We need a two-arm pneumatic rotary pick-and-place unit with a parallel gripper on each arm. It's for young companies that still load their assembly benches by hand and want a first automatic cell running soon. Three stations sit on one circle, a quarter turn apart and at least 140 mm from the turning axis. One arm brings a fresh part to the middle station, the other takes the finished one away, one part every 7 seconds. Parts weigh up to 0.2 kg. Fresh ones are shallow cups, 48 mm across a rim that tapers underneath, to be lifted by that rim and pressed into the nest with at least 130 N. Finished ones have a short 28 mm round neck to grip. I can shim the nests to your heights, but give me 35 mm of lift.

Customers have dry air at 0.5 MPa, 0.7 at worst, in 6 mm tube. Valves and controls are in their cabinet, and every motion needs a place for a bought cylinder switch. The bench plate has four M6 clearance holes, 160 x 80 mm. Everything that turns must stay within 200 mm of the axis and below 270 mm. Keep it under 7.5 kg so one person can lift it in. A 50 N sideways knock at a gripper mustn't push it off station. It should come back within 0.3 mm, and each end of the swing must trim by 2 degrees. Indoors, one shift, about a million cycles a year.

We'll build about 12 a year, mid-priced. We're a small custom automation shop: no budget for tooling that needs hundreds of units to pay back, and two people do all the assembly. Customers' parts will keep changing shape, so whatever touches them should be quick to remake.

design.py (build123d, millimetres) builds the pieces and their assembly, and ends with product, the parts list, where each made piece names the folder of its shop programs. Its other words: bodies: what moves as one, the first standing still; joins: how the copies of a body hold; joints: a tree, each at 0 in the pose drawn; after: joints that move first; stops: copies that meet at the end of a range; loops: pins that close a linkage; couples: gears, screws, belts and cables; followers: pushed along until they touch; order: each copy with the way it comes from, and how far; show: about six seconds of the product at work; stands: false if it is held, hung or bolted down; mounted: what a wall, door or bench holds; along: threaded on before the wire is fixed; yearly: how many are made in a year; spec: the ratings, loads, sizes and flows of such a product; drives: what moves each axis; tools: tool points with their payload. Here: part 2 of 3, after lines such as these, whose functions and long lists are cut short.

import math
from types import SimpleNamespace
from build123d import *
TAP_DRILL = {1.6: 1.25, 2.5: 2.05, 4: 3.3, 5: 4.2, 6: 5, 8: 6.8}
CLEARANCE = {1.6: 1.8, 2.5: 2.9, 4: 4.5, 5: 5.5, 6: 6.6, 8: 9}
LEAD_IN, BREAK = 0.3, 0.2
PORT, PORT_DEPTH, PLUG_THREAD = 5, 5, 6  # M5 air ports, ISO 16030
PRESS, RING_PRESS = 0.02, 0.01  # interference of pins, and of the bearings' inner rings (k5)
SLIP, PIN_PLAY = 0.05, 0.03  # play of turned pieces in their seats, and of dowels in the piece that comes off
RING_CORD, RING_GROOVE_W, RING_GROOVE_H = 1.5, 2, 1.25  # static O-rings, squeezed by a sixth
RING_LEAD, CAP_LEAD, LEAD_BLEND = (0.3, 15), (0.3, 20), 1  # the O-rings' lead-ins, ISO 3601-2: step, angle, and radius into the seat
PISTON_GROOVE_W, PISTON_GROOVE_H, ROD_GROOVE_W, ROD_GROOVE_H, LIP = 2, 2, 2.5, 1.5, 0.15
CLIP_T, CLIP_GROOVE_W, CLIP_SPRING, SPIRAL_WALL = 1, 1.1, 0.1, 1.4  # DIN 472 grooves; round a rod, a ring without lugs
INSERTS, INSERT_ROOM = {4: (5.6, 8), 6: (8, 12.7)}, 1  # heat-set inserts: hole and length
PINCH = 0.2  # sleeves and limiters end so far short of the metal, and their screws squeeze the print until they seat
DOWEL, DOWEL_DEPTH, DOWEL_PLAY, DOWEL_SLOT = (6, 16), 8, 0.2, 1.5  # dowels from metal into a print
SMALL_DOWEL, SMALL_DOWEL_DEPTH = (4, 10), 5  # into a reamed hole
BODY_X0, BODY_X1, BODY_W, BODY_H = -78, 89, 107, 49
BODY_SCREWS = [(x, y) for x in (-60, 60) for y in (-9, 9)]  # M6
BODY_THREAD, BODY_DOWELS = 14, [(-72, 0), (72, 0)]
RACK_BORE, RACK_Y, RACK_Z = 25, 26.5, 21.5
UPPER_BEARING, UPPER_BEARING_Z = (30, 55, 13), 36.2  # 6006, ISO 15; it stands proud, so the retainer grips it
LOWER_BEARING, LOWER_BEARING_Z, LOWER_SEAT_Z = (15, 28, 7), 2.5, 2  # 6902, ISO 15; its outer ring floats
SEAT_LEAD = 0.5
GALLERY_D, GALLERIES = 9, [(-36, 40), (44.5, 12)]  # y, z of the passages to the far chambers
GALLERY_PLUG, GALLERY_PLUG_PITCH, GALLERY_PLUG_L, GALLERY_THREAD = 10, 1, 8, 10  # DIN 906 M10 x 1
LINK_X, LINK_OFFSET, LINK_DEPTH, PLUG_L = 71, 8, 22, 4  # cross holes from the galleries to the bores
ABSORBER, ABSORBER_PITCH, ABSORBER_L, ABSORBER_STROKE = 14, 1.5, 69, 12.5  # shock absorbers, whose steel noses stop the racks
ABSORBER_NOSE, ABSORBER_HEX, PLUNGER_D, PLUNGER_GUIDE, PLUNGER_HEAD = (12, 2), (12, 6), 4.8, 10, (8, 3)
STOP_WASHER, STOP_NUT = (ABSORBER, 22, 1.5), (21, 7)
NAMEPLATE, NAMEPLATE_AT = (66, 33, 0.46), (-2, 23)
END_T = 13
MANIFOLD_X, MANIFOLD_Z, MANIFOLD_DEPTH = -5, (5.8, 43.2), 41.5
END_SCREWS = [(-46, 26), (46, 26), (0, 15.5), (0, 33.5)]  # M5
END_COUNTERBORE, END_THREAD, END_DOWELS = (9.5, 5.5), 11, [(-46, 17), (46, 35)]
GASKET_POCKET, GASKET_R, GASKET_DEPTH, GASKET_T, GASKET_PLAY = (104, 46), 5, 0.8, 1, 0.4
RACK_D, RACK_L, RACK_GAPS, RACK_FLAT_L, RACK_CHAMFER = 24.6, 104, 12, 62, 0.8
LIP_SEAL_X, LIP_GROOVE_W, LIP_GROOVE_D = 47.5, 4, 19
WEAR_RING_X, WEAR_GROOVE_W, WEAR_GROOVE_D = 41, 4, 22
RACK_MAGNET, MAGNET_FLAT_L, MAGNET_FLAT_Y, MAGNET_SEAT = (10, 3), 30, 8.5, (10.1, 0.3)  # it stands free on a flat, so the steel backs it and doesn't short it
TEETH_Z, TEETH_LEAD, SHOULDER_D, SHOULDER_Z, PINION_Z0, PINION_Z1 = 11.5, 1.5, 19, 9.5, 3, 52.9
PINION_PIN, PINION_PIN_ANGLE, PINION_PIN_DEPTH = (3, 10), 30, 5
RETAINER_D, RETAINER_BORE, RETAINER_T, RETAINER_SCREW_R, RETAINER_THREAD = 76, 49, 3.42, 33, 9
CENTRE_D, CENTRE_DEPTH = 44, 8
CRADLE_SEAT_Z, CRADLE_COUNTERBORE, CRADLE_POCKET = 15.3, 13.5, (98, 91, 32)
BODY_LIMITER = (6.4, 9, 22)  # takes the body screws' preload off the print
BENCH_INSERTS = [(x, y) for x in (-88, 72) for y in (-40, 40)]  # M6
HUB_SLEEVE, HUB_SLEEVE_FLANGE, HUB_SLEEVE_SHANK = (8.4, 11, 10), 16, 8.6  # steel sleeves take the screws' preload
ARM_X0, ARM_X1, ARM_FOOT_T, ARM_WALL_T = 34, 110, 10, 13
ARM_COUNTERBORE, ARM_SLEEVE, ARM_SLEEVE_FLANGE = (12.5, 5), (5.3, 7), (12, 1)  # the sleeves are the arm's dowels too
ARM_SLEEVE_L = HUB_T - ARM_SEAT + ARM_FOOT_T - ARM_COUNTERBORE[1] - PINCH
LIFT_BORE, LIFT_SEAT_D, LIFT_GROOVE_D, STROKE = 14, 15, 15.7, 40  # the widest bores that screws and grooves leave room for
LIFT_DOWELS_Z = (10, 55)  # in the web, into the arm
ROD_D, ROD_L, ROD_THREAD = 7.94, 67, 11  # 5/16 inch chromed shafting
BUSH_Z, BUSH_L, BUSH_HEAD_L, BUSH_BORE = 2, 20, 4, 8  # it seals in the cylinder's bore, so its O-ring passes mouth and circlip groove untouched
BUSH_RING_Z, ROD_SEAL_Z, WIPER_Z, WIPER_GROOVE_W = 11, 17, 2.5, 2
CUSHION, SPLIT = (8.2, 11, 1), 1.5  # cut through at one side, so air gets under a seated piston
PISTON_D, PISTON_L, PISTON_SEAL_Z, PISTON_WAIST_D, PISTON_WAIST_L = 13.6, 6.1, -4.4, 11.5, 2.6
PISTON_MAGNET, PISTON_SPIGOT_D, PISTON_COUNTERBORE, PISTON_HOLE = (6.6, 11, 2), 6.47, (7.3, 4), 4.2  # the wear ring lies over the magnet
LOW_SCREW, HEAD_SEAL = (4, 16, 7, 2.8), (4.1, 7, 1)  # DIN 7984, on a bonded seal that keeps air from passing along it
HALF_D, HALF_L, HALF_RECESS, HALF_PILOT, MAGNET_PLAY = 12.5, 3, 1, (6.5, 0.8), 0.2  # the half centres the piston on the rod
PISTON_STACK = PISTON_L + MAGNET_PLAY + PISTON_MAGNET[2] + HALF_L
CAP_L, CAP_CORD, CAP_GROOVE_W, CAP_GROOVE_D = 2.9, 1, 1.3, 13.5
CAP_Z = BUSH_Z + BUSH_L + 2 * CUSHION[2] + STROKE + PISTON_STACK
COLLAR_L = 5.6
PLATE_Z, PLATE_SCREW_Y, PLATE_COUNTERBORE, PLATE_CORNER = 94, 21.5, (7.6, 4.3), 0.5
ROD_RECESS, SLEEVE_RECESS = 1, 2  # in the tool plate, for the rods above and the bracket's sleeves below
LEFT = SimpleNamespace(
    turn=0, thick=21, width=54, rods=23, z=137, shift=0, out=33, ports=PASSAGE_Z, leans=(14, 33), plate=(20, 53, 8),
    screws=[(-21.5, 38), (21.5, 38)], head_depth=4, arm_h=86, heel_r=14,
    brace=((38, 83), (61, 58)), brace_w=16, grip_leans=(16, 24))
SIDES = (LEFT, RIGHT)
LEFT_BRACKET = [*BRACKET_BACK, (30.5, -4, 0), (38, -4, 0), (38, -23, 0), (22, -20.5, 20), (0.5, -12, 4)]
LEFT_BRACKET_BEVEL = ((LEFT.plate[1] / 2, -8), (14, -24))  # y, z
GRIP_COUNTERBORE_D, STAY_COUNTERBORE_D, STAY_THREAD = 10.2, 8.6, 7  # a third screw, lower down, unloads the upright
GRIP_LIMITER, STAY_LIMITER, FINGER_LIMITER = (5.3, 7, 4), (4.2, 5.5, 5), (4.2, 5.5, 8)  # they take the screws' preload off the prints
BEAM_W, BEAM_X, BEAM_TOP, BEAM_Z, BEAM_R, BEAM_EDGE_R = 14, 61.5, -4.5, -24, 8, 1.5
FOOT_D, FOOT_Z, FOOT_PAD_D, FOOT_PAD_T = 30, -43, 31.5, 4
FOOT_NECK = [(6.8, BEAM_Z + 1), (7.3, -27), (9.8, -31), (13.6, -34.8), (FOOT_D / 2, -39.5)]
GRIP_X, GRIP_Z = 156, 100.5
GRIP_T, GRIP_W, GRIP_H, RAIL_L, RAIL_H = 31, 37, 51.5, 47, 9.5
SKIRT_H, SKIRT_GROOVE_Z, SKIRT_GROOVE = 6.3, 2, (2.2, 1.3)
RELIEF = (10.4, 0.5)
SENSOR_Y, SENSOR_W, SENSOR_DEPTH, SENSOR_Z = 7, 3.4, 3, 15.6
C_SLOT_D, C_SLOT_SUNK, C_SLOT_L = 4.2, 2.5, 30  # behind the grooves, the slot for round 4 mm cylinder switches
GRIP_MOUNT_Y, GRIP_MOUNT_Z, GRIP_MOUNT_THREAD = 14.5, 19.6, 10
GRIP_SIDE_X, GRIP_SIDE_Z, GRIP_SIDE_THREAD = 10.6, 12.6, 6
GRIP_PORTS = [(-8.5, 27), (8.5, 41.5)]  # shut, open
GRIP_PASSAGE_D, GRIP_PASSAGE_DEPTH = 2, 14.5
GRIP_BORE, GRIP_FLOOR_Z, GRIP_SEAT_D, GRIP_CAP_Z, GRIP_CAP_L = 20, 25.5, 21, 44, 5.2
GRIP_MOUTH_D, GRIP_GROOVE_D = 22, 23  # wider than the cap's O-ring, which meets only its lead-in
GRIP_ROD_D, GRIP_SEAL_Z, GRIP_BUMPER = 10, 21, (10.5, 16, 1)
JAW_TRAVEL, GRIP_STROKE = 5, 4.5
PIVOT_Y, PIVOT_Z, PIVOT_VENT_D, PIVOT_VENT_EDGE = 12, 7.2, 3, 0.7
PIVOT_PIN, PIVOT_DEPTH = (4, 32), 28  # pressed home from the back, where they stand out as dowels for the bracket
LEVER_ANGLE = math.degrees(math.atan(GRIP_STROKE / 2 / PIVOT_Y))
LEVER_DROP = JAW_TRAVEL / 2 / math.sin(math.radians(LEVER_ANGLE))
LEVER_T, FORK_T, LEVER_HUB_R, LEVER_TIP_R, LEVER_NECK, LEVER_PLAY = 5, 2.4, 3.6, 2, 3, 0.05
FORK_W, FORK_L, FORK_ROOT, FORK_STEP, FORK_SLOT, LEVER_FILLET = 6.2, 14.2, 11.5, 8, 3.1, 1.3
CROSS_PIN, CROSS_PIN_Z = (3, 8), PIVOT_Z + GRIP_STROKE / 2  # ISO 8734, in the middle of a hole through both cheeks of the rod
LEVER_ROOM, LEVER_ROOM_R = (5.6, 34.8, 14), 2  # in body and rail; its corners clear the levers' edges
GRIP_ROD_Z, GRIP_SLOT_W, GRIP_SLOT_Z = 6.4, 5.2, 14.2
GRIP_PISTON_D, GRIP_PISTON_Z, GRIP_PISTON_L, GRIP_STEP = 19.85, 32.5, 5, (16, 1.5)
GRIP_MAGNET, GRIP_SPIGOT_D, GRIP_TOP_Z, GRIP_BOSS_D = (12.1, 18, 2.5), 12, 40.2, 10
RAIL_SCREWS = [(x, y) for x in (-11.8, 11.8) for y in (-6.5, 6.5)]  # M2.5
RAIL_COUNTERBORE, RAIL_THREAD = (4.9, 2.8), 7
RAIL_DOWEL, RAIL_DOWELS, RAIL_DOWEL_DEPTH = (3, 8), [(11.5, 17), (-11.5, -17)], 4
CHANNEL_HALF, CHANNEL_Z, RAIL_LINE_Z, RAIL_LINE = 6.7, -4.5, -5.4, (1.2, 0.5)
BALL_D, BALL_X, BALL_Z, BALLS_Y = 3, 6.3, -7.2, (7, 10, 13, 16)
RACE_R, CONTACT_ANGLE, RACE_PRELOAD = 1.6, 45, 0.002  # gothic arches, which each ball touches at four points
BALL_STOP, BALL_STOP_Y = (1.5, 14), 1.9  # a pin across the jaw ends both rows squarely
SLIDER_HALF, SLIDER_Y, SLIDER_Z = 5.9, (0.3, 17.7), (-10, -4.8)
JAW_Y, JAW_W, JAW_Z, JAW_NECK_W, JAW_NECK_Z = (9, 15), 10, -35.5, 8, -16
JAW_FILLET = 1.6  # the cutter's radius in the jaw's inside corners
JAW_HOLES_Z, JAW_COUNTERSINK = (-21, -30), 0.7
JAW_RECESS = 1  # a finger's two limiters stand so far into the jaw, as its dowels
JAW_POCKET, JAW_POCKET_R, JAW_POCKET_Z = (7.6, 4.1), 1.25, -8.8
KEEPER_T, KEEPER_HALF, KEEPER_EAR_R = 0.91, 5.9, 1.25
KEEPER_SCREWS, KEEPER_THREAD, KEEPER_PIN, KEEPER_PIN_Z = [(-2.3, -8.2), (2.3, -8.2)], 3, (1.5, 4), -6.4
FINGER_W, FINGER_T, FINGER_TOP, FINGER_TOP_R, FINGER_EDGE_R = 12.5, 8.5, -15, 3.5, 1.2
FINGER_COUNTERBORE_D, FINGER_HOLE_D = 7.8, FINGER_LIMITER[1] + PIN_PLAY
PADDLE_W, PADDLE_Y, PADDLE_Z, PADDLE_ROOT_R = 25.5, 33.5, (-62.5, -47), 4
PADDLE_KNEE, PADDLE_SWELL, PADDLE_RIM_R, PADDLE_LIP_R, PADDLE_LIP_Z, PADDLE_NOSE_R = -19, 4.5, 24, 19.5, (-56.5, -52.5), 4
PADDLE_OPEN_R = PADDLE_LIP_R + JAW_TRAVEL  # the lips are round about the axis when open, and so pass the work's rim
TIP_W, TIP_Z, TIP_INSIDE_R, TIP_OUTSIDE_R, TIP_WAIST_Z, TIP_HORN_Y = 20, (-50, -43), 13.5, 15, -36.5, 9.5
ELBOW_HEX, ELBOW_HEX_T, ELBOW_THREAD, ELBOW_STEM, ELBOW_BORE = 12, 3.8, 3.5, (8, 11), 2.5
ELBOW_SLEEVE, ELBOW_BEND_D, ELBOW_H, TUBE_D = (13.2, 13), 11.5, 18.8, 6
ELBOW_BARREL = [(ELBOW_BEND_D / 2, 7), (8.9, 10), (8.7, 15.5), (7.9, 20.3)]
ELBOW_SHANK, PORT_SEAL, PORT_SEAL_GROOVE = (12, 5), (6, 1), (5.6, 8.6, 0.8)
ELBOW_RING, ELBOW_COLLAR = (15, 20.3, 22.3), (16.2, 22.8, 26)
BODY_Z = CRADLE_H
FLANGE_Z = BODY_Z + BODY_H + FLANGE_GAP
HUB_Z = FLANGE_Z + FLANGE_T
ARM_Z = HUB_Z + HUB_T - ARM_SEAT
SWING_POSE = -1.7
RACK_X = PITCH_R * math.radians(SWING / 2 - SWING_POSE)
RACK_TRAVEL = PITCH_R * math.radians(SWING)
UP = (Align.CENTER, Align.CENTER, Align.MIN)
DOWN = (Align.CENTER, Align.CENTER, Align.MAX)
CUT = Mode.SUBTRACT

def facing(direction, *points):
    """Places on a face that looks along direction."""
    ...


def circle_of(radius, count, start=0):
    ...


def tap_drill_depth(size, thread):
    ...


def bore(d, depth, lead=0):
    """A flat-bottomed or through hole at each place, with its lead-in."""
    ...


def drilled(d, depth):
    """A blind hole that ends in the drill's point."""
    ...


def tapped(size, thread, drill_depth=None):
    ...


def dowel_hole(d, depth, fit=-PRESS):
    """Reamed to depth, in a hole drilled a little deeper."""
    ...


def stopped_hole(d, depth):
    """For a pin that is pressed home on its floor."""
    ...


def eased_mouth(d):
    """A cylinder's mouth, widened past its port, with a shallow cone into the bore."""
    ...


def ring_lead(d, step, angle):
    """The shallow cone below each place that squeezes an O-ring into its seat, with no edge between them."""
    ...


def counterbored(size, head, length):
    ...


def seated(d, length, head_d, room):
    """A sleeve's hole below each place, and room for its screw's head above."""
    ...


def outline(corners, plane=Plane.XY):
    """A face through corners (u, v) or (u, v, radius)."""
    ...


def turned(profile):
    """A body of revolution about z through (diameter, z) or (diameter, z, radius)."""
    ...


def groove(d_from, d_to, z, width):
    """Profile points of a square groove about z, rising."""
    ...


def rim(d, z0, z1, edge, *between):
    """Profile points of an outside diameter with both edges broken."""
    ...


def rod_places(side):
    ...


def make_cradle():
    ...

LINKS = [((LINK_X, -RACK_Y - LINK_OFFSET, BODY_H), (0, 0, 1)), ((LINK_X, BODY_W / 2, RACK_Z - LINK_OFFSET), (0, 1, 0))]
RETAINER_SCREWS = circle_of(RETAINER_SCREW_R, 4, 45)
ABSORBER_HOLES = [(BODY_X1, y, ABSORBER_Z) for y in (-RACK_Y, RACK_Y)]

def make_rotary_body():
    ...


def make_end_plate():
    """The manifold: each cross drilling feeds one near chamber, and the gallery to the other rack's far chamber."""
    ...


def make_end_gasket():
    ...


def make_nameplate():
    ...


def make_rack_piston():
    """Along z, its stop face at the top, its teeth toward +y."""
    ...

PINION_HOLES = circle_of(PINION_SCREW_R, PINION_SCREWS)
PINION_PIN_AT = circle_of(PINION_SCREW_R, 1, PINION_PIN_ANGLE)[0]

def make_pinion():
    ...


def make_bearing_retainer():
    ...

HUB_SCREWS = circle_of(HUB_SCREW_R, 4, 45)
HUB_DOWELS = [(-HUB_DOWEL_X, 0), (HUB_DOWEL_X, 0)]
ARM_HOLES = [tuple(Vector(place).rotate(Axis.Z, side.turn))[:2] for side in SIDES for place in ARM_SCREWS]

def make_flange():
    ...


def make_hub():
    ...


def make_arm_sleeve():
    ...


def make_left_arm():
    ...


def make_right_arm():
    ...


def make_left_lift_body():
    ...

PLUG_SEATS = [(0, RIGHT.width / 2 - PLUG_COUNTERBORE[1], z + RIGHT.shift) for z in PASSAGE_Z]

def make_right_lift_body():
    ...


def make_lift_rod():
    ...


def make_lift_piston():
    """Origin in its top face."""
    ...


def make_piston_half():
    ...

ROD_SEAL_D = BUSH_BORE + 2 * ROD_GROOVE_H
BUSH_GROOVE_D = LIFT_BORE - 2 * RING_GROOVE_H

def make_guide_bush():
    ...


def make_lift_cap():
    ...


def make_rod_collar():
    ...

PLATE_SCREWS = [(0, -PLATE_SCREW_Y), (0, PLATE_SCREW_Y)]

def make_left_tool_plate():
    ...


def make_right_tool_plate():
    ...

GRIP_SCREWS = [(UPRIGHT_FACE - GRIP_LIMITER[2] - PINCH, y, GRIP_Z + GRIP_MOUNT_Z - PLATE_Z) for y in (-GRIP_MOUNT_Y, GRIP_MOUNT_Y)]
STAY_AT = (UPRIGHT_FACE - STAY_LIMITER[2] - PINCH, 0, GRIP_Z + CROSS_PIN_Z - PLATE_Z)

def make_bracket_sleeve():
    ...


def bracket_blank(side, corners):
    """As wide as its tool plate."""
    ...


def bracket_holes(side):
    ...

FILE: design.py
def make_left_bracket():
    """With a beam between the jaws, and on it the foot that holds the work down."""
    (y0, z0), (y1, z1) = LEFT_BRACKET_BEVEL
    ledge, top = LEFT_BRACKET[6][0], BEAM_TOP
    with BuildPart() as beam:
        extrude(outline([(ledge - 8, top), (BEAM_X, top), (BEAM_X, BEAM_Z, BEAM_R), (ledge, BEAM_Z), (ledge - 8, BEAM_Z + 3)], Plane.XZ), BEAM_W / 2, both=True)
        fillet([e for face in beam.faces().filter_by(Axis.Y) for e in face.edges() if e.center().X > ledge and e.center().Z < top], BEAM_EDGE_R)
    with BuildPart() as foot:
        with BuildSketch(Plane.XZ):
            with BuildLine():
                Spline(*FOOT_NECK, tangents=[(0, -1), (0, -1)])
                Polyline(FOOT_NECK[-1], (FOOT_D / 2, FOOT_Z), (0, FOOT_Z), (0, FOOT_NECK[0][1] + 2), (FOOT_NECK[0][0], FOOT_NECK[0][1] + 2), FOOT_NECK[0])
            make_face()
        revolve(axis=Axis.Z)
    with BuildPart() as part:
        add(bracket_blank(LEFT, LEFT_BRACKET))
        for way in (-1, 1):
            extrude(outline([(way * y0, z0), (way * y1, z1), (way * y0, z1)], Plane.YZ), ledge, dir=(1, 0, 0), mode=CUT)
        bracket_holes(LEFT)
        add(beam.part)
        with Locations((GRIP_X - ARM_X1, 0, 0)):
            add(foot.part)
    return part.part


def make_foot_pad():
    with BuildPart() as part:
        Cylinder(FOOT_PAD_D / 2, FOOT_PAD_T, align=DOWN)
    return part.part


FINGER_IN, FINGER_OUT = JAW_Y[1], JAW_Y[1] + FINGER_T
FINGER_SCREWS = [(0, FINGER_IN - JAW_RECESS + FINGER_LIMITER[2] + PINCH, z) for z in JAW_HOLES_Z]


def finger_holes():
    with facing((0, 1, 0), *FINGER_SCREWS):
        seated(FINGER_HOLE_D, FINGER_LIMITER[2], FINGER_COUNTERBORE_D, FINGER_T)


def make_paddle_finger():
    bottom, top = PADDLE_Z
    half, wide = FINGER_W / 2, PADDLE_W / 2
    front = outline([(-half, FINGER_TOP, FINGER_TOP_R), (-half, top, PADDLE_ROOT_R), (-wide, top, 1.5), (-wide, bottom, 1.5),
                     (wide, bottom, 1.5), (wide, top, 1.5), (half, top, PADDLE_ROOT_R), (half, FINGER_TOP, FINGER_TOP_R)], Plane.XZ)
    with BuildPart() as part:
        with BuildSketch(Plane.YZ):
            with BuildLine():
                Polyline((FINGER_IN, JAW_Z), (FINGER_IN, FINGER_TOP), (FINGER_OUT, FINGER_TOP), (FINGER_OUT, PADDLE_KNEE))
                Spline((FINGER_OUT, PADDLE_KNEE), (FINGER_OUT + PADDLE_SWELL, JAW_Z), (PADDLE_Y, top - 4), tangents=[(0, -1), (0, -1)])
                Polyline((PADDLE_Y, top - 4), (PADDLE_Y, bottom), (JAW_Y[0], bottom), (JAW_Y[0], top - 0.5), (PADDLE_RIM_R - 1, top - 0.5))
                Spline((PADDLE_RIM_R - 1, top - 0.5), (FINGER_IN, JAW_Z), tangents=[(-0.5, 1), (-0.5, 1)])
            make_face()
        extrude(amount=PADDLE_W, both=True)
        extrude(front, 2 * PADDLE_Y, both=True, mode=Mode.INTERSECT)
        fillet([e for face in part.faces() if face.normal_at().Y > 0.3 for e in face.edges() if abs(e.center().X) > half - 2 or e.center().Z in (bottom, FINGER_TOP)], FINGER_EDGE_R)
        with Locations((0, -JAW_TRAVEL, 0)):
            add(turned([(0, bottom - 1), (2 * PADDLE_Y, bottom - 1), (2 * PADDLE_Y, bottom), (2 * PADDLE_OPEN_R, bottom, PADDLE_NOSE_R), (2 * PADDLE_OPEN_R, top + 2), (0, top + 2)]), mode=CUT)
        add(turned([(0, PADDLE_LIP_Z[0]), (2 * PADDLE_LIP_R - 1, PADDLE_LIP_Z[0]), (2 * PADDLE_RIM_R, PADDLE_LIP_Z[1]), (2 * PADDLE_RIM_R, top + 2), (0, top + 2)]), mode=CUT)
        finger_holes()
    return part.part


def make_round_finger():
    bottom, top = TIP_Z
    half, wide = FINGER_W / 2, TIP_W / 2
    front = outline([(-half, FINGER_TOP, FINGER_TOP_R), (-half, TIP_WAIST_Z - 1, 6), (-wide, top, 3), (-wide, bottom, 2.5),
                     (wide, bottom, 2.5), (wide, top, 3), (half, TIP_WAIST_Z - 1, 6), (half, FINGER_TOP, FINGER_TOP_R)], Plane.XZ)
    flank = outline([(FINGER_IN, FINGER_TOP), (FINGER_OUT + 1, FINGER_TOP), (FINGER_OUT + 1, bottom), (TIP_HORN_Y, bottom, 2),
                     (TIP_HORN_Y, top - 1, 2), (FINGER_IN, TIP_WAIST_Z, 0.8)], Plane.YZ)
    with BuildPart() as part:
        with Locations((0, FINGER_OUT - TIP_OUTSIDE_R, bottom)):
            Cylinder(TIP_OUTSIDE_R, FINGER_TOP - bottom, align=UP, rotation=(0, 0, -90))
        extrude(front, 2 * FINGER_OUT, both=True, mode=Mode.INTERSECT)
        fillet(part.faces().sort_by(Axis.Y)[-1].edges(), FINGER_EDGE_R)
        extrude(flank, TIP_W, both=True, mode=Mode.INTERSECT)
        Cylinder(TIP_INSIDE_R, -bottom, align=DOWN, mode=CUT)
        finger_holes()
    return part.part


# ---------------------------------------------------------------- grippers

GRIP_CLIP_Z = GRIP_CAP_Z + GRIP_CAP_L
GRIP_SEAL_D = GRIP_ROD_D + 2 * ROD_GROOVE_H
C_SLOTS = [(way * (GRIP_T / 2 - C_SLOT_SUNK), y, GRIP_H) for way in (-1, 1) for y in (-SENSOR_Y, SENSOR_Y)]


def make_gripper_body():
    half, edge = GRIP_T / 2, GRIP_W / 2
    with BuildPart() as part:
        Box(GRIP_T, GRIP_W, GRIP_H, align=UP)
        Box(GRIP_T, RAIL_L, SKIRT_H, align=UP)
        with BuildSketch(Plane.XY.offset(SKIRT_GROOVE_Z)):  # groove for a dust cover
            Rectangle(GRIP_T, RAIL_L)
            Rectangle(GRIP_T - 2 * SKIRT_GROOVE[1], RAIL_L - 2 * SKIRT_GROOVE[1], mode=CUT)
        extrude(amount=SKIRT_GROOVE[0], mode=CUT)
        Box(RELIEF[0], RAIL_L, RELIEF[1], align=UP, mode=CUT)
        with BuildSketch():
            RectangleRounded(*LEVER_ROOM[:2], LEVER_ROOM_R)
        extrude(amount=LEVER_ROOM[2], mode=CUT)
        with Locations((0, 0, GRIP_H)):
            bore(GRIP_MOUTH_D, GRIP_H - GRIP_CLIP_Z, LEAD_IN)
            bore(GRIP_SEAT_D, GRIP_H - GRIP_CAP_Z)
            bore(GRIP_BORE, GRIP_H - GRIP_FLOOR_Z)
        with Locations((0, 0, GRIP_CLIP_Z)):
            ring_lead(GRIP_SEAT_D, *RING_LEAD)
        with Locations((0, 0, GRIP_CAP_Z)):
            eased_mouth(GRIP_BORE)
        with Locations((0, 0, GRIP_FLOOR_Z)):
            bore(GRIP_ROD_D, GRIP_FLOOR_Z, LEAD_IN)
        with Locations((0, 0, GRIP_CLIP_Z + CLIP_GROOVE_W)):
            bore(GRIP_GROOVE_D, CLIP_GROOVE_W)
        with Locations((0, 0, GRIP_SEAL_Z)):
            Cylinder(GRIP_SEAL_D / 2, ROD_GROOVE_W, mode=CUT)
        with Locations(*C_SLOTS):
            drilled(C_SLOT_D, C_SLOT_L)
        for way in (-1, 1):  # the broad faces
            with BuildSketch(Plane.YZ.offset(way * half)):
                for y in (-SENSOR_Y, SENSOR_Y):
                    SlotCenterPoint((y, GRIP_H), (y, SENSOR_Z), SENSOR_W)
            extrude(amount=-way * SENSOR_DEPTH, mode=CUT)
            with facing((way, 0, 0), *[(way * half, y, GRIP_MOUNT_Z) for y in (-GRIP_MOUNT_Y, GRIP_MOUNT_Y)]):
                tapped(5, GRIP_MOUNT_THREAD, half + 1)
        with facing((-1, 0, 0), *[(-half, y, PIVOT_Z) for y in (-PIVOT_Y, PIVOT_Y)]):
            stopped_hole(PIVOT_PIN[0], PIVOT_DEPTH)
        with facing((1, 0, 0), *[(half, y, PIVOT_Z) for y in (-PIVOT_Y, PIVOT_Y)]):  # a punch drives the pins out through these
            bore(PIVOT_VENT_D, GRIP_T - PIVOT_DEPTH, PIVOT_VENT_EDGE)
        with facing((-1, 0, 0), (-half, 0, CROSS_PIN_Z)):
            bore(TAP_DRILL[4], half)  # for the stay screw
            bore(4, STAY_THREAD, LEAD_IN)
        with facing((0, 1, 0), *[(x, edge, GRIP_SIDE_Z) for x in (-GRIP_SIDE_X, GRIP_SIDE_X)]):
            tapped(5, GRIP_SIDE_THREAD)
        with facing((0, -1, 0), *[(x, -edge, z) for x, z in GRIP_PORTS]):
            tapped(PORT, PORT_DEPTH)
            drilled(GRIP_PASSAGE_D, GRIP_PASSAGE_DEPTH)
        with facing((0, 0, -1), *RAIL_SCREWS):
            tapped(2.5, RAIL_THREAD)
        with facing((0, 0, -1), *RAIL_DOWELS):
            dowel_hole(RAIL_DOWEL[0], RAIL_DOWEL_DEPTH)
    return part.part


GRIP_PISTON_TOP = GRIP_PISTON_Z + GRIP_PISTON_L
GRIP_STEP_Z = GRIP_PISTON_Z - GRIP_STEP[1]
GRIP_RING_Z = GRIP_PISTON_Z + GRIP_PISTON_L / 2


def make_gripper_piston():
    rod = GRIP_ROD_D - SLIP
    seal = groove(GRIP_PISTON_D, GRIP_BORE - 2 * PISTON_GROOVE_H, GRIP_RING_Z, PISTON_GROOVE_W)
    with BuildPart() as part:
        add(turned([(0, GRIP_ROD_Z), (rod - 2 * SEAT_LEAD, GRIP_ROD_Z), (rod, GRIP_ROD_Z + SEAT_LEAD), (rod, GRIP_STEP_Z), (GRIP_STEP[0], GRIP_STEP_Z), (GRIP_STEP[0], GRIP_PISTON_Z),
                    *rim(GRIP_PISTON_D, GRIP_PISTON_Z, GRIP_PISTON_TOP, LEAD_IN, *seal), (GRIP_SPIGOT_D, GRIP_PISTON_TOP), (GRIP_SPIGOT_D, GRIP_TOP_Z), (0, GRIP_TOP_Z)]))
        Box(GRIP_SLOT_W, GRIP_ROD_D, GRIP_SLOT_Z, align=UP, mode=CUT)
        with facing((-1, 0, 0), (-rod / 2, 0, CROSS_PIN_Z)):
            bore(CROSS_PIN[0] - PRESS, rod, LEAD_IN)
    return part.part


def make_gripper_cap():
    outside, boss = GRIP_SEAT_D - SLIP, GRIP_TOP_Z - GRIP_CAP_Z
    seal = groove(outside, GRIP_SEAT_D - 2 * RING_GROOVE_H, GRIP_CAP_L / 2, RING_GROOVE_W)
    with BuildPart() as part:
        add(turned([(0, boss), (GRIP_BOSS_D, boss), (GRIP_BOSS_D, 0), *rim(outside, 0, GRIP_CAP_L, BREAK, *seal), (0, GRIP_CAP_L)]))
    return part.part


def lever_outline(slot=True):
    """About the pivot: the fork points to -x, the round tip to -y."""
    with BuildSketch() as sketch:
        Circle(LEVER_HUB_R)
        Rectangle(FORK_L, FORK_W, align=(Align.MAX, Align.CENTER))
        Polygon((-FORK_W / 2, 0), (-LEVER_NECK / 2, 2 - LEVER_DROP), (-LEVER_NECK / 2, -LEVER_DROP), (LEVER_NECK / 2, -LEVER_DROP), (LEVER_NECK / 2, 2 - LEVER_DROP), (LEVER_HUB_R - 0.1, 0), align=None)
        with Locations((0, -LEVER_DROP)):
            Circle(LEVER_TIP_R)
        for near in ((-FORK_W / 2, -FORK_W / 2), (-FORK_W / 4, FORK_W / 2)):
            fillet(sketch.vertices().sort_by_distance(near)[0], LEVER_FILLET)
        if slot:
            SlotCenterPoint((-FORK_L, 0), (-FORK_ROOT, 0), FORK_SLOT, mode=CUT)
    return sketch.sketch


def make_lever():
    with BuildPart() as part:
        extrude(lever_outline(), LEVER_T, dir=(0, 0, 1))
        with Locations((-FORK_STEP, 0, FORK_T)):  # the two forks lap on the cross pin
            Box(FORK_L, 2 * FORK_W, LEVER_T, align=(Align.MAX, Align.CENTER, Align.MIN), mode=CUT)
        for way, z in ((-1, 0), (1, LEVER_T)):
            with facing((0, 0, way), (0, 0, z)):
                bore(PIVOT_PIN[0] + LEVER_PLAY, LEVER_T, LEAD_IN)
    return part.part


def raceway(x, toward):
    """The section of a gothic arch on the side toward of the balls at x: each flank is an arc of its own."""
    reach, angle = RACE_R - BALL_D / 2 + RACE_PRELOAD, math.radians(CONTACT_ANGLE)
    with BuildSketch(Plane.XZ) as arch:
        for up, mode in ((1, Mode.ADD), (-1, Mode.INTERSECT)):
            with Locations((x - toward * reach * math.cos(angle), BALL_Z - up * reach * math.sin(angle))):
                Circle(RACE_R, mode=mode)
    return arch.sketch


def make_rail():
    with BuildPart() as part:
        Box(GRIP_T, RAIL_L, RAIL_H, align=DOWN)
        with Locations((0, 0, CHANNEL_Z)):
            Box(2 * CHANNEL_HALF, RAIL_L, RAIL_H, align=DOWN, mode=CUT)
        with Locations(*[(x, 0, RAIL_LINE_Z) for x in (-GRIP_T / 2, GRIP_T / 2)]):
            Box(2 * RAIL_LINE[1], RAIL_L, RAIL_LINE[0], align=UP, mode=CUT)
        with BuildSketch():
            RectangleRounded(*LEVER_ROOM[:2], LEVER_ROOM_R)
        extrude(amount=-RAIL_H, mode=CUT)
        for way in (-1, 1):
            extrude(raceway(way * BALL_X, way), RAIL_L, both=True, mode=CUT)
        with facing((0, 0, -1), *[(x, y, -RAIL_H) for x, y in RAIL_SCREWS]):
            counterbored(2.5, RAIL_COUNTERBORE, RAIL_H)
        with Locations(*RAIL_DOWELS):
            Hole((RAIL_DOWEL[0] + 0.1) / 2)
    return part.part


JAW_OUTLINE = [(SLIDER_Y[0], SLIDER_Z[1]), (SLIDER_Y[0], SLIDER_Z[0]), (JAW_Y[0], SLIDER_Z[0], JAW_FILLET), (JAW_Y[0], JAW_Z, 0.8),
               (JAW_Y[1], JAW_Z, 0.8), (JAW_Y[1], SLIDER_Z[0], JAW_FILLET), (SLIDER_Y[1], SLIDER_Z[0]), (SLIDER_Y[1], SLIDER_Z[1])]
JAW_POCKET_Y = PIVOT_Y - JAW_TRAVEL / 2


def make_jaw():
    with BuildPart() as part:
        extrude(outline(JAW_OUTLINE, Plane.YZ), SLIDER_HALF, both=True)
        for way in (-1, 1):
            extrude(outline([(way * SLIDER_HALF, SLIDER_Z[0]), (way * JAW_NECK_W / 2, SLIDER_Z[0]), (way * JAW_NECK_W / 2, JAW_NECK_Z), (way * JAW_W / 2, JAW_NECK_Z),
                             (way * JAW_W / 2, JAW_Z), (way * SLIDER_HALF, JAW_Z)], Plane.XZ), RAIL_L, both=True, mode=CUT)
            extrude(raceway(way * BALL_X, -way), RAIL_L, both=True, mode=CUT)
        with facing((1, 0, 0), (SLIDER_HALF, BALL_STOP_Y, BALL_Z)):
            bore(BALL_STOP[0] + 0.1, 2 * SLIDER_HALF)
        with BuildSketch(Plane.XY.offset(JAW_POCKET_Z)):
            with Locations((0, JAW_POCKET_Y)):
                RectangleRounded(*JAW_POCKET, JAW_POCKET_R)
        extrude(amount=RAIL_H, mode=CUT)
        with facing((0, -1, 0), *[(0, JAW_Y[0], z) for z in JAW_HOLES_Z]):
            bore(4, JAW_Y[1] - JAW_Y[0], JAW_COUNTERSINK)
        with facing((0, 1, 0), *[(0, JAW_Y[1], z) for z in JAW_HOLES_Z]):
            bore(FINGER_HOLE_D, JAW_RECESS, LEAD_IN)
        with facing((0, 1, 0), *[(x, SLIDER_Y[1], z) for x, z in KEEPER_SCREWS]):
            drilled(TAP_DRILL[1.6], tap_drill_depth(1.6, KEEPER_THREAD))
            bore(1.6, KEEPER_THREAD)
        with facing((0, 1, 0), (0, SLIDER_Y[1], KEEPER_PIN_Z)):
            drilled(KEEPER_PIN[0] + 0.1, KEEPER_PIN[1] - KEEPER_T)
    return part.part


def make_ball_keeper():
    """The jaw's end plate, flat; its y is the gripper's z."""
    with BuildPart() as part:
        with BuildSketch():
            with Locations((0, sum(SLIDER_Z) / 2)):
                RectangleRounded(2 * KEEPER_HALF, SLIDER_Z[1] - SLIDER_Z[0], 0.6)
            with Locations((-BALL_X, BALL_Z), (BALL_X, BALL_Z)):
                Circle(KEEPER_EAR_R)
            with Locations(*KEEPER_SCREWS):
                Circle(CLEARANCE[1.6] / 2, mode=CUT)
            with Locations((0, KEEPER_PIN_Z)):
                Circle((KEEPER_PIN[0] + 0.1) / 2, mode=CUT)
        extrude(amount=KEEPER_T)
    return part.part


# ---------------------------------------------------------------- bought parts

KEY = {2.5: 2, 4: 3, 5: 4, 6: 5}


def socket(across_flats, top, depth):
    extrude(Plane.XY.offset(top) * Face(Wire.make_polygon(circle_of(across_flats / math.sqrt(3), 6))), -depth, mode=CUT)


def shank(d, length):
    tip = min(0.12 * d, 0.6)
    return [(0, -length), (d - 2 * tip, -length), (d, tip - length), (d, 0)]


def make_cap_screw(d, length):
    """ISO 4762"""
    head = {2.5: 4.5, 4: 7, 5: 8.5, 6: 10}[d]
    with BuildPart() as part:
        add(turned([*shank(d, length), (head, 0), (head, 0.9 * d), (0.9 * head, d), (0, d)]))
        socket(KEY[d], d, 0.55 * d)
    return part.part


def make_low_screw():
    """DIN 7984"""
    d, length, head, high = LOW_SCREW
    with BuildPart() as part:
        add(turned([*shank(d, length), (head, 0), (head, 0.9 * high), (0.9 * head, high), (0, high)]))
        socket(2.5, high, 2.3)
    return part.part


def make_button_screw(d, length):
    """ISO 7380"""
    head, high, key = {4: (7.6, 2.2, 2.5), 5: (9.5, 2.75, 3), 8: (14, 4.4, 5)}[d]
    with BuildPart() as part:
        with BuildSketch(Plane.XZ):
            with BuildLine():
                Polyline((0.2 * head, high), (0, high), *[(x / 2, z) for x, z in shank(d, length)], (head / 2, 0), (head / 2, 0.15 * high))
                RadiusArc((head / 2, 0.15 * high), (0.2 * head, high), -0.55 * head)
            make_face()
        revolve(axis=Axis.Z)
        socket(key, high, 0.6 * high)
    return part.part


def make_pan_screw(d, length):
    """ISO 7045"""
    with BuildPart() as part:
        add(turned([*shank(d, length), (2 * d, 0), (2 * d, 0.36 * d), (1.25 * d, 0.81 * d), (0, 0.81 * d)]))
        with Locations(*[Location((0, 0, 0.81 * d), (0, 0, a)) for a in (0, 90)]):
            Box(d, 0.25 * d, 0.45 * d, align=DOWN, mode=CUT)
    return part.part


def make_set_screw(d, length):
    """ISO 4026; also the DIN 906 plugs, whose 1:16 taper is drawn parallel"""
    with BuildPart() as part:
        add(turned([*shank(d, length), (0, 0)]))
        socket(d / 2, 0, 0.39 * length)
    return part.part


def make_thin_nut():
    """ISO 4035 M14 x 1.5"""
    with BuildPart() as part:
        with BuildSketch():
            RegularPolygon(STOP_NUT[0] / 2, 6, major_radius=False, rotation=30)
            Circle(ABSORBER / 2, mode=CUT)
        extrude(amount=STOP_NUT[1])
    return part.part


def make_absorber():
    """Origin in its stop nose; its oil ways, diaphragm and return spring are left out"""
    (nose_d, nose_l), (flats, hex_l), (head_d, head_l) = ABSORBER_NOSE, ABSORBER_HEX, PLUNGER_HEAD
    with BuildPart() as part:
        add(turned([(0, 0), (nose_d, 0), (nose_d, nose_l), *rim(ABSORBER, nose_l, ABSORBER_L - hex_l, 0.8), (0, ABSORBER_L - hex_l)]))
        with BuildSketch(Plane.XY.offset(ABSORBER_L)):
            RegularPolygon(flats / 2, 6, major_radius=False)
        extrude(amount=-hex_l)
        Cylinder((PLUNGER_D + SLIP) / 2, PLUNGER_GUIDE, align=UP, mode=CUT)
        with Locations((0, 0, PLUNGER_GUIDE)):
            Cylinder((head_d + SLIP) / 2, head_l + ABSORBER_STROKE + 0.2, align=UP, mode=CUT)
    return part.part

def make_plunger():
    """Origin in its tip."""
    (head_d, head_l), neck = PLUNGER_HEAD, PLUNGER_GUIDE + ABSORBER_STROKE
    return turned([(0, 0), (PLUNGER_D, 0, 0.5), (PLUNGER_D, neck), (head_d, neck), (head_d, neck + head_l), (0, neck + head_l)])


def make_ring(inside, outside, length):
    """Washers, magnets, cushions and limiters."""
    with BuildPart() as part:
        Cylinder(outside / 2, length, align=UP)
        if inside:
            Hole(inside / 2)
    return part.part


def make_split_ring(inside, outside, length):
    """Split cushions and wear rings; also the spiral retaining ring, whose two turns are drawn as one"""
    with BuildPart() as part:
        add(make_ring(inside, outside, length))
        Box(outside, SPLIT, length, align=(Align.MIN, Align.CENTER, Align.MIN), mode=CUT)
    return part.part


def make_hub_sleeve():
    inside, outside, length = HUB_SLEEVE
    return turned([(inside, 0), (outside, 0), (outside, HUB_SLEEVE_SHANK), (HUB_SLEEVE_FLANGE, HUB_SLEEVE_SHANK), (HUB_SLEEVE_FLANGE, length), (inside, length)])


def make_insert(d):
    """Drawn at its hole's size, without the knurls that melt into the print"""
    hole, length = INSERTS[d]
    return turned([(d, 0), (d, -length), (hole, -length), (hole, 0)])


def make_dowel(d, length):
    """ISO 2338 and ISO 8734"""
    return turned([(0, 0), *rim(d, 0, length, 0.1 * d), (0, length)])


def make_o_ring(inside, cord):
    with BuildPart() as part:
        Torus((inside + cord) / 2, cord / 2)
    return part.part


def make_ball():
    with BuildPart() as part:
        Sphere(BALL_D / 2)
    return part.part


def make_circlip(groove_d, width, lug, eye):
    """DIN 472; it springs out against the groove's floor."""
    eyes = circle_of((groove_d - lug) / 2 - 0.1, 1, 30) + circle_of((groove_d - lug) / 2 - 0.1, 1, -30)
    with BuildPart() as part:
        with BuildSketch():
            Circle(groove_d / 2 + CLIP_SPRING)
            Circle(groove_d / 2 - width, mode=CUT)
            with Locations(*eyes):
                Circle(lug / 2 - 0.1)
                Circle(eye / 2, mode=CUT)
            Rectangle(groove_d, 0.2 * groove_d, align=(Align.MIN, Align.CENTER), mode=CUT)
        extrude(amount=CLIP_T)
    return part.part


def race_d(bearing):
    return bearing[0] + 0.32 * (bearing[1] - bearing[0])


def make_inner_ring(bearing):
    inside, _, width = bearing
    return turned([(inside + 0.6, 0), (race_d(bearing), 0), (race_d(bearing), width), (inside + 0.6, width), (inside, width - 0.3), (inside, 0.3)])


def make_outer_ring(bearing):
    """With its balls and seals as one solid"""
    inside, (_, outside, width) = race_d(bearing) + 0.1, bearing
    land = outside - 0.32 * (outside - bearing[0])
    return turned([(inside, 0.3), (land, 0.3), (land, 0), *rim(outside, 0, width, 0.3), (land, width), (land, width - 0.3), (inside, width - 0.3)])


def make_lip_seal():
    """Its lips open toward +z."""
    return turned([(LIP_GROOVE_D, -1.5), (RACK_D - 0.2, -1.5), (RACK_BORE + 0.6, 1.2), (RACK_D - 0.6, 1.5), (22, -0.2), (LIP_GROOVE_D + 1.2, 1.5), (LIP_GROOVE_D - 0.4, 1.2)])


def make_piston_seal(d):
    """A lip to each side, on a body that sits in its groove."""
    floor, half = d - 2 * PISTON_GROOVE_H - 0.2, PISTON_GROOVE_W / 2 - 0.1
    side = [(floor, half - 0.2), (floor + 1.4, half), (d - 1.6, half - 0.5), (d - 0.6, half), (d + 2 * LIP, half - 0.2)]
    return turned([*side, (d - 0.3, 0), *[(across, -z) for across, z in side[::-1]]])


def make_rod_seal(d):
    """A U-cup whose lips open toward +z."""
    floor, half = d + 2 * ROD_GROOVE_H, ROD_GROOVE_W / 2 - 0.15
    return turned([(d + 0.2, -half), (floor - 0.1, -half), (floor + 2 * LIP, half - 0.3), (floor - 0.6, half), (d + ROD_GROOVE_H, -0.2), (d + 0.6, half), (d - 2 * LIP, half - 0.3)])


def make_wear_ring():
    with BuildPart() as part:
        Cylinder((RACK_BORE - SLIP) / 2, WEAR_GROOVE_W - 0.2)
        Hole(WEAR_GROOVE_D / 2)
        Box(RACK_BORE, 1, WEAR_GROOVE_W, align=(Align.MIN, Align.CENTER, Align.CENTER), mode=CUT)
    return part.part


def make_wiper():
    return turned([(BUSH_BORE + 0.6, 0.9), (ROD_D - 0.3, -0.9), (ROD_SEAL_D, -0.9), (ROD_SEAL_D, 0.9)])


def make_elbow_stud():
    with BuildPart() as part:
        with BuildSketch():
            RegularPolygon(ELBOW_HEX / 2, 6, major_radius=False, rotation=30)
        extrude(amount=ELBOW_HEX_T)
        Cone(ELBOW_HEX / 2 + 1.7 * ELBOW_HEX_T, ELBOW_HEX / 2, ELBOW_HEX_T, align=UP, mode=Mode.INTERSECT)
        Cylinder(ELBOW_STEM[0] / 2, ELBOW_STEM[1], align=UP)
        Cylinder(PORT / 2, ELBOW_THREAD, align=DOWN)
        Hole(ELBOW_BORE / 2)
        add(make_ring(*PORT_SEAL_GROOVE), mode=CUT)
    return part.part


ELBOW_LEG = Plane((0, 0, ELBOW_H), z_dir=(1, 0, 0))


def make_elbow_body():
    """Its leg points along +x."""
    bend, (sleeve, sleeve_top) = ELBOW_BEND_D / 2, ELBOW_SLEEVE
    with BuildPart() as part:
        add(turned([(0, ELBOW_HEX_T), (sleeve, ELBOW_HEX_T), (sleeve, sleeve_top - 1), (ELBOW_BEND_D - 0.2, sleeve_top), (ELBOW_BEND_D - 0.2, ELBOW_H), (0, ELBOW_H)]))
        with Locations((0, 0, ELBOW_H)):
            Sphere(bend + 0.05)
        with Locations(ELBOW_LEG):
            add(turned([(0, 0), (ELBOW_BEND_D, 0), *[(2 * r, x) for r, x in ELBOW_BARREL], (0, ELBOW_BARREL[-1][1])]))
        extrude(outline([(-bend - 0.7, sleeve_top - 1), (-bend - 0.7, ELBOW_H + bend + 1, bend), (ELBOW_BARREL[1][1], ELBOW_H + bend + 1.6), (ELBOW_BARREL[1][1], ELBOW_H), (0, sleeve_top - 1)], Plane.XZ), 0.8, both=True)
        Cylinder(ELBOW_STEM[0] / 2, ELBOW_STEM[1], align=UP, mode=CUT)
        Cylinder(2, ELBOW_H + 1, align=UP, mode=CUT)
        with Locations(ELBOW_LEG):
            Cylinder(1.8, ELBOW_RING[1], align=UP, mode=CUT)
            with Locations((0, 0, ELBOW_RING[1])):
                bore(TUBE_D + 0.2, 13)
                bore(*ELBOW_SHANK)
    return part.part


def make_elbow_ring():
    d, z0, z1 = ELBOW_RING
    return turned([(TUBE_D + 2, z0 - ELBOW_SHANK[1]), (ELBOW_SHANK[0], z0 - ELBOW_SHANK[1]), (ELBOW_SHANK[0], z0), (d, z0), (d, z1), (TUBE_D + 2, z1)])


def make_elbow_collar():
    d, z0, z1 = ELBOW_COLLAR
    with BuildPart() as part:
        add(turned([(TUBE_D + 0.2, ELBOW_RING[1] - 3), (TUBE_D + 2, ELBOW_RING[1] - 3), (TUBE_D + 2, z0), (d, z0), (d, z1), (TUBE_D + 0.2, z1)]))
        fillet(part.edges().filter_by(GeomType.CIRCLE).group_by(SortBy.RADIUS)[-1], 0.8)
    return part.part


def make_throttle():
    """Meter-out speed controller, M5 to 6 mm tube; its tube port points along +x."""
    with BuildPart() as part:
        add(turned([(0, -ELBOW_THREAD), (PORT, -ELBOW_THREAD), (PORT, 0), (9.5, 0), (9.5, 13), (8, 13), (8, 17), (3, 17), (3, 20), (6, 20), (6, 24), (0, 24)]))
        with facing((1, 0, 0), (0, 0, 7.5)):
            Cylinder(3.5, 8, align=UP)
        with facing((1, 0, 0), (22, 0, 7.5)):
            Cylinder(5.8, 15, align=DOWN)
            bore(TUBE_D + 0.2, 13)
            bore(2, 22)
        with Locations((0, 0, 9)):
            bore(ELBOW_BORE, 9 + ELBOW_THREAD)
        add(make_ring(*PORT_SEAL_GROOVE), mode=CUT)
    return part.part


# ---------------------------------------------------------------- places

def on(frame, direction, *points):
    return [frame * Plane(p, z_dir=direction).location for p in points]


def at(frames, *heights):
    return [frame * Pos(0, 0, z) for frame in frames for z in heights]


def elbow_place(frame, port, lean):
    a = math.radians(lean)
    return frame * Plane(port, x_dir=(-math.sin(a), 0, math.cos(a)), z_dir=(0, -1, 0)).location


BODY = Pos(0, 0, BODY_Z)
END = BODY * Pos(BODY_X0, 0, 0)
TURRET = Rot(0, 0, 180 + SWING_POSE)
RACKS = [BODY * Plane((way * RACK_X, way * RACK_Y, RACK_Z), x_dir=(0, 0, way), z_dir=(1, 0, 0)).location for way in (-1, 1)]
STOPS = on(BODY, (1, 0, 0), *ABSORBER_HOLES)
ABSORBERS = [frame * Pos(0, 0, x + RACK_L / 2 - BODY_X1) for frame, x in zip(STOPS, (RACK_TRAVEL - RACK_X, RACK_X))]
PLUNGERS_OUT = (ABSORBER_STROKE, 0)
THROTTLES = [END * Plane((MANIFOLD_X, BODY_W / 2, z), x_dir=(1, 0, 0), z_dir=(0, 1, 0)).location for z in MANIFOLD_Z]
ARMS = [TURRET * Rot(0, 0, side.turn) for side in SIDES]
ARM_SLEEVES = [TURRET * Pos(x, y, HUB_Z + PINCH) for x, y in ARM_HOLES]
LIFTS = [frame * Pos(ARM_X1 + side.thick / 2, 0, side.z) for frame, side in zip(ARMS, SIDES)]
BORES = [frame * Pos(x, y, side.shift) for frame, side in zip(LIFTS, SIDES) for x, y in rod_places(side)]
PISTONS = [frame * Pos(0, 0, CAP_Z - CUSHION[2] - SIDES[k // 2].out) for k, frame in enumerate(BORES)]
ROD_Z = HALF_RECESS - PISTON_STACK - ROD_L
PLATES = [frame * Pos(ARM_X1 + side.thick / 2, 0, PLATE_Z) for frame, side in zip(ARMS, SIDES)]
BRACKETS = [frame * Pos(ARM_X1, 0, PLATE_Z) for frame in ARMS]
BRACKET_SLEEVES = [place for frame in PLATES for place in on(frame * Pos(0, 0, SLEEVE_RECESS - PINCH), (0, 0, -1), *PLATE_SCREWS)]
GRIPS = [frame * Pos(GRIP_X, 0, GRIP_Z) for frame in ARMS]
JAWS = [frame * Rot(0, 0, turn) for frame in GRIPS for turn in (0, 180)]
LEVERS = [frame * Plane.YZ.offset(-LEVER_T / 2).location * Pos(PIVOT_Y, PIVOT_Z) * Rot(0, 0, -LEVER_ANGLE) for frame in JAWS]
GRIP_SEATS = [place for frame in BRACKETS for place in on(frame, (-1, 0, 0), *GRIP_SCREWS)]
STAY_SEATS = [place for frame in BRACKETS for place in on(frame, (-1, 0, 0), STAY_AT)]
FINGER_SEATS = [place for frame in JAWS for place in on(frame, (0, 1, 0), *FINGER_SCREWS)]
PORTS = [(frame, (0, -side.width / 2, z), lean) for frame, side in zip(LIFTS, SIDES) for z, lean in zip(side.ports, side.leans)]
PORTS += [(frame, (x, -GRIP_W / 2, z), lean) for frame, side in zip(GRIPS, SIDES) for (x, z), lean in zip(GRIP_PORTS, side.grip_leans)]
ELBOWS = [elbow_place(*port) for port in PORTS]

if __name__ == "__main__":
    rack, lip_seal, wear_ring, rod, lift_piston, half = make_rack_piston(), make_lip_seal(), make_wear_ring(), make_lift_rod(), make_lift_piston(), make_piston_half()
    bush, lift_cap, collar, grip_body, grip_piston, grip_cap = make_guide_bush(), make_lift_cap(), make_rod_collar(), make_gripper_body(), make_gripper_piston(), make_gripper_cap()
    lever, rail, jaw, keeper, paddle, round_finger = make_lever(), make_rail(), make_jaw(), make_ball_keeper(), make_paddle_finger(), make_round_finger()
    cap_screw = {size: make_cap_screw(*size) for size in ((2.5, 12), (4, 12), (4, 16), (4, 20), (4, 25), (5, 16), (6, 35))}
    button = {size: make_button_screw(*size) for size in ((4, 10), (4, 12), (4, 18), (5, 12), (5, 30), (8, 20))}
    insert = {d: make_insert(d) for d in INSERTS}
    dowel = {size: make_dowel(*size) for size in (DOWEL, SMALL_DOWEL, RAIL_DOWEL, PIVOT_PIN, CROSS_PIN, KEEPER_PIN, BALL_STOP)}
    o_ring = {d: make_o_ring(d, RING_CORD) for d in (BUSH_GROOVE_D, 18.5)}
    piston_seal, rod_seal = {d: make_piston_seal(d) for d in (LIFT_BORE, GRIP_BORE)}, {d: make_rod_seal(d) for d in (BUSH_BORE, GRIP_ROD_D)}
    limiter = {size: make_ring(*size) for size in (BODY_LIMITER, GRIP_LIMITER, STAY_LIMITER, FINGER_LIMITER)}
    cap_ring, wiper, ball, keeper_screw = make_o_ring(CAP_GROOVE_D, CAP_CORD), make_wiper(), make_ball(), make_pan_screw(1.6, 3)
    port_plug, gallery_plug, absorber, plunger = make_set_screw(PORT, PLUG_L), make_set_screw(GALLERY_PLUG, GALLERY_PLUG_L), make_absorber(), make_plunger()
    stop_nut, stop_washer, washer = make_thin_nut(), make_ring(*STOP_WASHER), make_ring(6.4, 12, 1.6)
    cushion, lift_magnet, lift_wear_ring = make_split_ring(*CUSHION), make_ring(*PISTON_MAGNET), make_split_ring(PISTON_MAGNET[1], LIFT_BORE - SLIP, PISTON_MAGNET[2])
    grip_magnet, bumper, lift_clip, grip_clip = make_ring(*GRIP_MAGNET), make_ring(*GRIP_BUMPER), make_circlip(LIFT_GROOVE_D, 2, 3.7, 1.7), make_circlip(GRIP_GROOVE_D, 2.5, 4.2, 2)
    stud, elbow, elbow_ring, elbow_collar, throttle = make_elbow_stud(), make_elbow_body(), make_elbow_ring(), make_elbow_collar(), make_throttle()
    sleeve, arm_sleeve, bracket_sleeve, port_seal = make_hub_sleeve(), make_arm_sleeve(), make_bracket_sleeve(), make_o_ring(*PORT_SEAL)
    spiral, head_seal, piston_screw = make_split_ring(LIFT_GROOVE_D - 2 * SPIRAL_WALL, LIFT_GROOVE_D, CLIP_T), make_ring(*HEAD_SEAL), make_low_screw()
    retainer_z = UPPER_BEARING_Z + UPPER_BEARING[2]
    assembly = Compound(children=[
        Location((0, 0, 0)) * make_cradle(),  # Cradle-1
        *[place * insert[6] for place in on(Pos(), (0, 0, -1), *BENCH_INSERTS)],  # Bench insert
        *[Pos(x, y, CRADLE_SEAT_Z) * limiter[BODY_LIMITER] for x, y in BODY_SCREWS],  # Body limiter
        *[place * washer for place in on(Pos(0, 0, CRADLE_SEAT_Z), (0, 0, -1), *BODY_SCREWS)],  # Body washer
        *[place * cap_screw[6, 35] for place in on(Pos(0, 0, CRADLE_SEAT_Z - 1.6), (0, 0, -1), *BODY_SCREWS)],  # Body screw
        BODY * make_rotary_body(),  # Rotary body-1
        *[BODY * Pos(x, y, DOWEL_DEPTH - DOWEL[1]) * dowel[DOWEL] for x, y in BODY_DOWELS],  # Body dowel
        BODY * Plane.XZ.offset(BODY_W / 2).location * Pos(*NAMEPLATE_AT) * make_nameplate(),  # Nameplate-1
        *[place * dowel[SMALL_DOWEL] for place in on(END, (-1, 0, 0), *[(SMALL_DOWEL_DEPTH, y, z) for y, z in END_DOWELS])],  # End plate dowel
        END * make_end_plate(),  # End plate-1
        END * Plane.YZ.offset(-(GASKET_T + GASKET_DEPTH) / 2).location * make_end_gasket(),  # End gasket-1
        *[place * cap_screw[5, 16] for place in on(END, (-1, 0, 0), *[(END_COUNTERBORE[1] - END_T, y, z) for y, z in END_SCREWS])],  # End plate screw
        *[place * port_plug for place in on(END, (0, -1, 0), *[(MANIFOLD_X, 0.6 - BODY_W / 2, z) for z in MANIFOLD_Z])],  # Port plug
        *[on(BODY, direction, point)[0] * port_plug for point, direction in LINKS],  # Port plug
        *[place * port_plug for place in on(LIFTS[1], (0, 1, 0), *PLUG_SEATS)],  # Port plug
        *[place * gallery_plug for place in on(BODY, (1, 0, 0), *[(BODY_X1, y, z) for y, z in GALLERIES])],  # Gallery plug
        *[place * throttle for place in THROTTLES],  # Throttle
        *[place * port_seal for place in at(THROTTLES, PORT_SEAL_GROOVE[2] / 2)],  # Throttle seal
        *[place * rack for place in RACKS],  # Rack piston
        *[place * Rot(0, turn, 0) * Pos(0, 0, LIP_SEAL_X) * lip_seal for place in RACKS for turn in (0, 180)],  # Lip seal
        *[place * wear_ring for place in at(RACKS, WEAR_RING_X, -WEAR_RING_X)],  # Wear ring
        on(RACKS[1], (0, -1, 0), (0, MAGNET_SEAT[1] - MAGNET_FLAT_Y, 0))[0] * make_ring(0, *RACK_MAGNET),  # Rack magnet-1
        *[place * absorber for place in ABSORBERS],  # Shock absorber
        *[place * Pos(0, 0, -out) * plunger for place, out in zip(ABSORBERS, PLUNGERS_OUT)],  # Absorber plunger
        *[place * stop_washer for place in STOPS],  # Seal washer
        *[place * stop_nut for place in at(STOPS, STOP_WASHER[2])],  # Stop nut
        BODY * TURRET * make_pinion(),  # Pinion-1
        BODY * Pos(0, 0, LOWER_BEARING_Z) * make_outer_ring(LOWER_BEARING),  # Lower bearing outer ring-1
        BODY * Pos(0, 0, LOWER_BEARING_Z) * make_inner_ring(LOWER_BEARING),  # Lower bearing inner ring-1
        BODY * Pos(0, 0, UPPER_BEARING_Z) * make_outer_ring(UPPER_BEARING),  # Upper bearing outer ring-1
        BODY * Pos(0, 0, UPPER_BEARING_Z) * make_inner_ring(UPPER_BEARING),  # Upper bearing inner ring-1
        BODY * Pos(0, 0, retainer_z) * make_bearing_retainer(),  # Bearing retainer-1
        *[BODY * Pos(x, y, retainer_z + RETAINER_T) * button[4, 10] for x, y in RETAINER_SCREWS],  # Retainer screw
        BODY * TURRET * Pos(*PINION_PIN_AT, PINION_Z1 - PINION_PIN_DEPTH) * make_dowel(*PINION_PIN),  # Pinion pin-1
        TURRET * Pos(0, 0, FLANGE_Z) * make_flange(),  # Flange-1
        *[TURRET * Pos(x, y, HUB_Z - CENTRE_DEPTH) * cap_screw[4, 16] for x, y in PINION_HOLES],  # Flange screw
        *[TURRET * Pos(x, y, HUB_Z - DOWEL_DEPTH) * dowel[DOWEL] for x, y in HUB_DOWELS],  # Hub dowel
        TURRET * Pos(0, 0, HUB_Z) * make_hub(),  # Hub-1
        *[TURRET * Pos(x, y, HUB_Z + PINCH) * sleeve for x, y in HUB_SCREWS],  # Hub sleeve
        *[TURRET * Pos(x, y, HUB_Z + PINCH + HUB_SLEEVE[2]) * button[8, 20] for x, y in HUB_SCREWS],  # Hub screw
        ARMS[0] * Pos(0, 0, ARM_Z) * make_left_arm(),  # Left arm-1
        ARMS[1] * Pos(0, 0, ARM_Z) * make_right_arm(),  # Right arm-1
        *[place * arm_sleeve for place in ARM_SLEEVES],  # Arm sleeve
        *[place * button[5, 30] for place in at(ARM_SLEEVES, ARM_SLEEVE_L + ARM_SLEEVE_FLANGE[1])],  # Arm screw
        *[place * insert[4] for frame, side in zip(LIFTS, SIDES) for place in on(frame, (1, 0, 0), *[(-side.thick / 2, y, z) for y, z in side.screws])],  # Arm insert
        LIFTS[0] * make_left_lift_body(),  # Left lift body-1
        LIFTS[1] * make_right_lift_body(),  # Right lift body-1
        *[place * dowel[SMALL_DOWEL] for frame, side in zip(LIFTS, SIDES) for place in on(frame, (-1, 0, 0), *[(SMALL_DOWEL_DEPTH - side.thick / 2, 0, z) for z in LIFT_DOWELS_Z])],  # Lift dowel
        *[place * cap_screw[4, 25] for frame, side in zip(LIFTS, SIDES) for place in on(frame, (1, 0, 0), *[(side.thick / 2 - side.head_depth, y, z) for y, z in side.screws])],  # Lift screw
        *[place * bush for place in at(BORES, BUSH_Z)],  # Guide bush
        *[place * o_ring[BUSH_GROOVE_D] for place in at(BORES, BUSH_Z + BUSH_RING_Z)],  # Bush O-ring
        *[place * rod_seal[BUSH_BORE] for place in at(BORES, BUSH_Z + ROD_SEAL_Z)],  # Lift rod seal
        *[place * wiper for place in at(BORES, BUSH_Z + WIPER_Z)],  # Wiper
        *[place * cushion for place in at(BORES, BUSH_Z + BUSH_L)],  # Lower cushion
        *[place * spiral for place in at(BORES, BUSH_Z - CLIP_T)],  # Bush circlip
        *[place * lift_cap for place in at(BORES, CAP_Z)],  # Lift cap
        *[place * cap_ring for place in at(BORES, CAP_Z + CAP_L / 2)],  # Lift cap O-ring
        *[place * lift_clip for place in at(BORES, CAP_Z + CAP_L)],  # Lift cap circlip
        *[place * lift_piston for place in PISTONS],  # Lift piston
        *[place * piston_seal[LIFT_BORE] for place in at(PISTONS, PISTON_SEAL_Z)],  # Lift piston seal
        *[place * cushion for place in PISTONS],  # Upper cushion
        *[place * lift_magnet for place in at(PISTONS, HALF_L - PISTON_STACK)],  # Lift magnet
        *[place * Rot(0, 0, 90) * lift_wear_ring for place in at(PISTONS, HALF_L + MAGNET_PLAY / 2 - PISTON_STACK)],  # Lift wear ring
        *[place * half for place in at(PISTONS, -PISTON_STACK)],  # Piston half
        *[place * head_seal for place in at(PISTONS, -PISTON_COUNTERBORE[1])],  # Piston screw seal
        *[place * piston_screw for place in at(PISTONS, HEAD_SEAL[2] - PISTON_COUNTERBORE[1])],  # Piston screw, thread lock
        *[place * rod for place in at(PISTONS, ROD_Z)],  # Lift rod
        *[place * collar for place in at(PISTONS[2:], ROD_Z - COLLAR_L)],  # Rod collar
        PLATES[0] * make_left_tool_plate(),  # Left tool plate-1
        PLATES[1] * make_right_tool_plate(),  # Right tool plate-1
        *[place * cap_screw[4, 12] for place in on(PLATES[0] * Pos(0, 0, PLATE_COUNTERBORE[1]), (0, 0, -1), *rod_places(LEFT))],  # Left rod screw
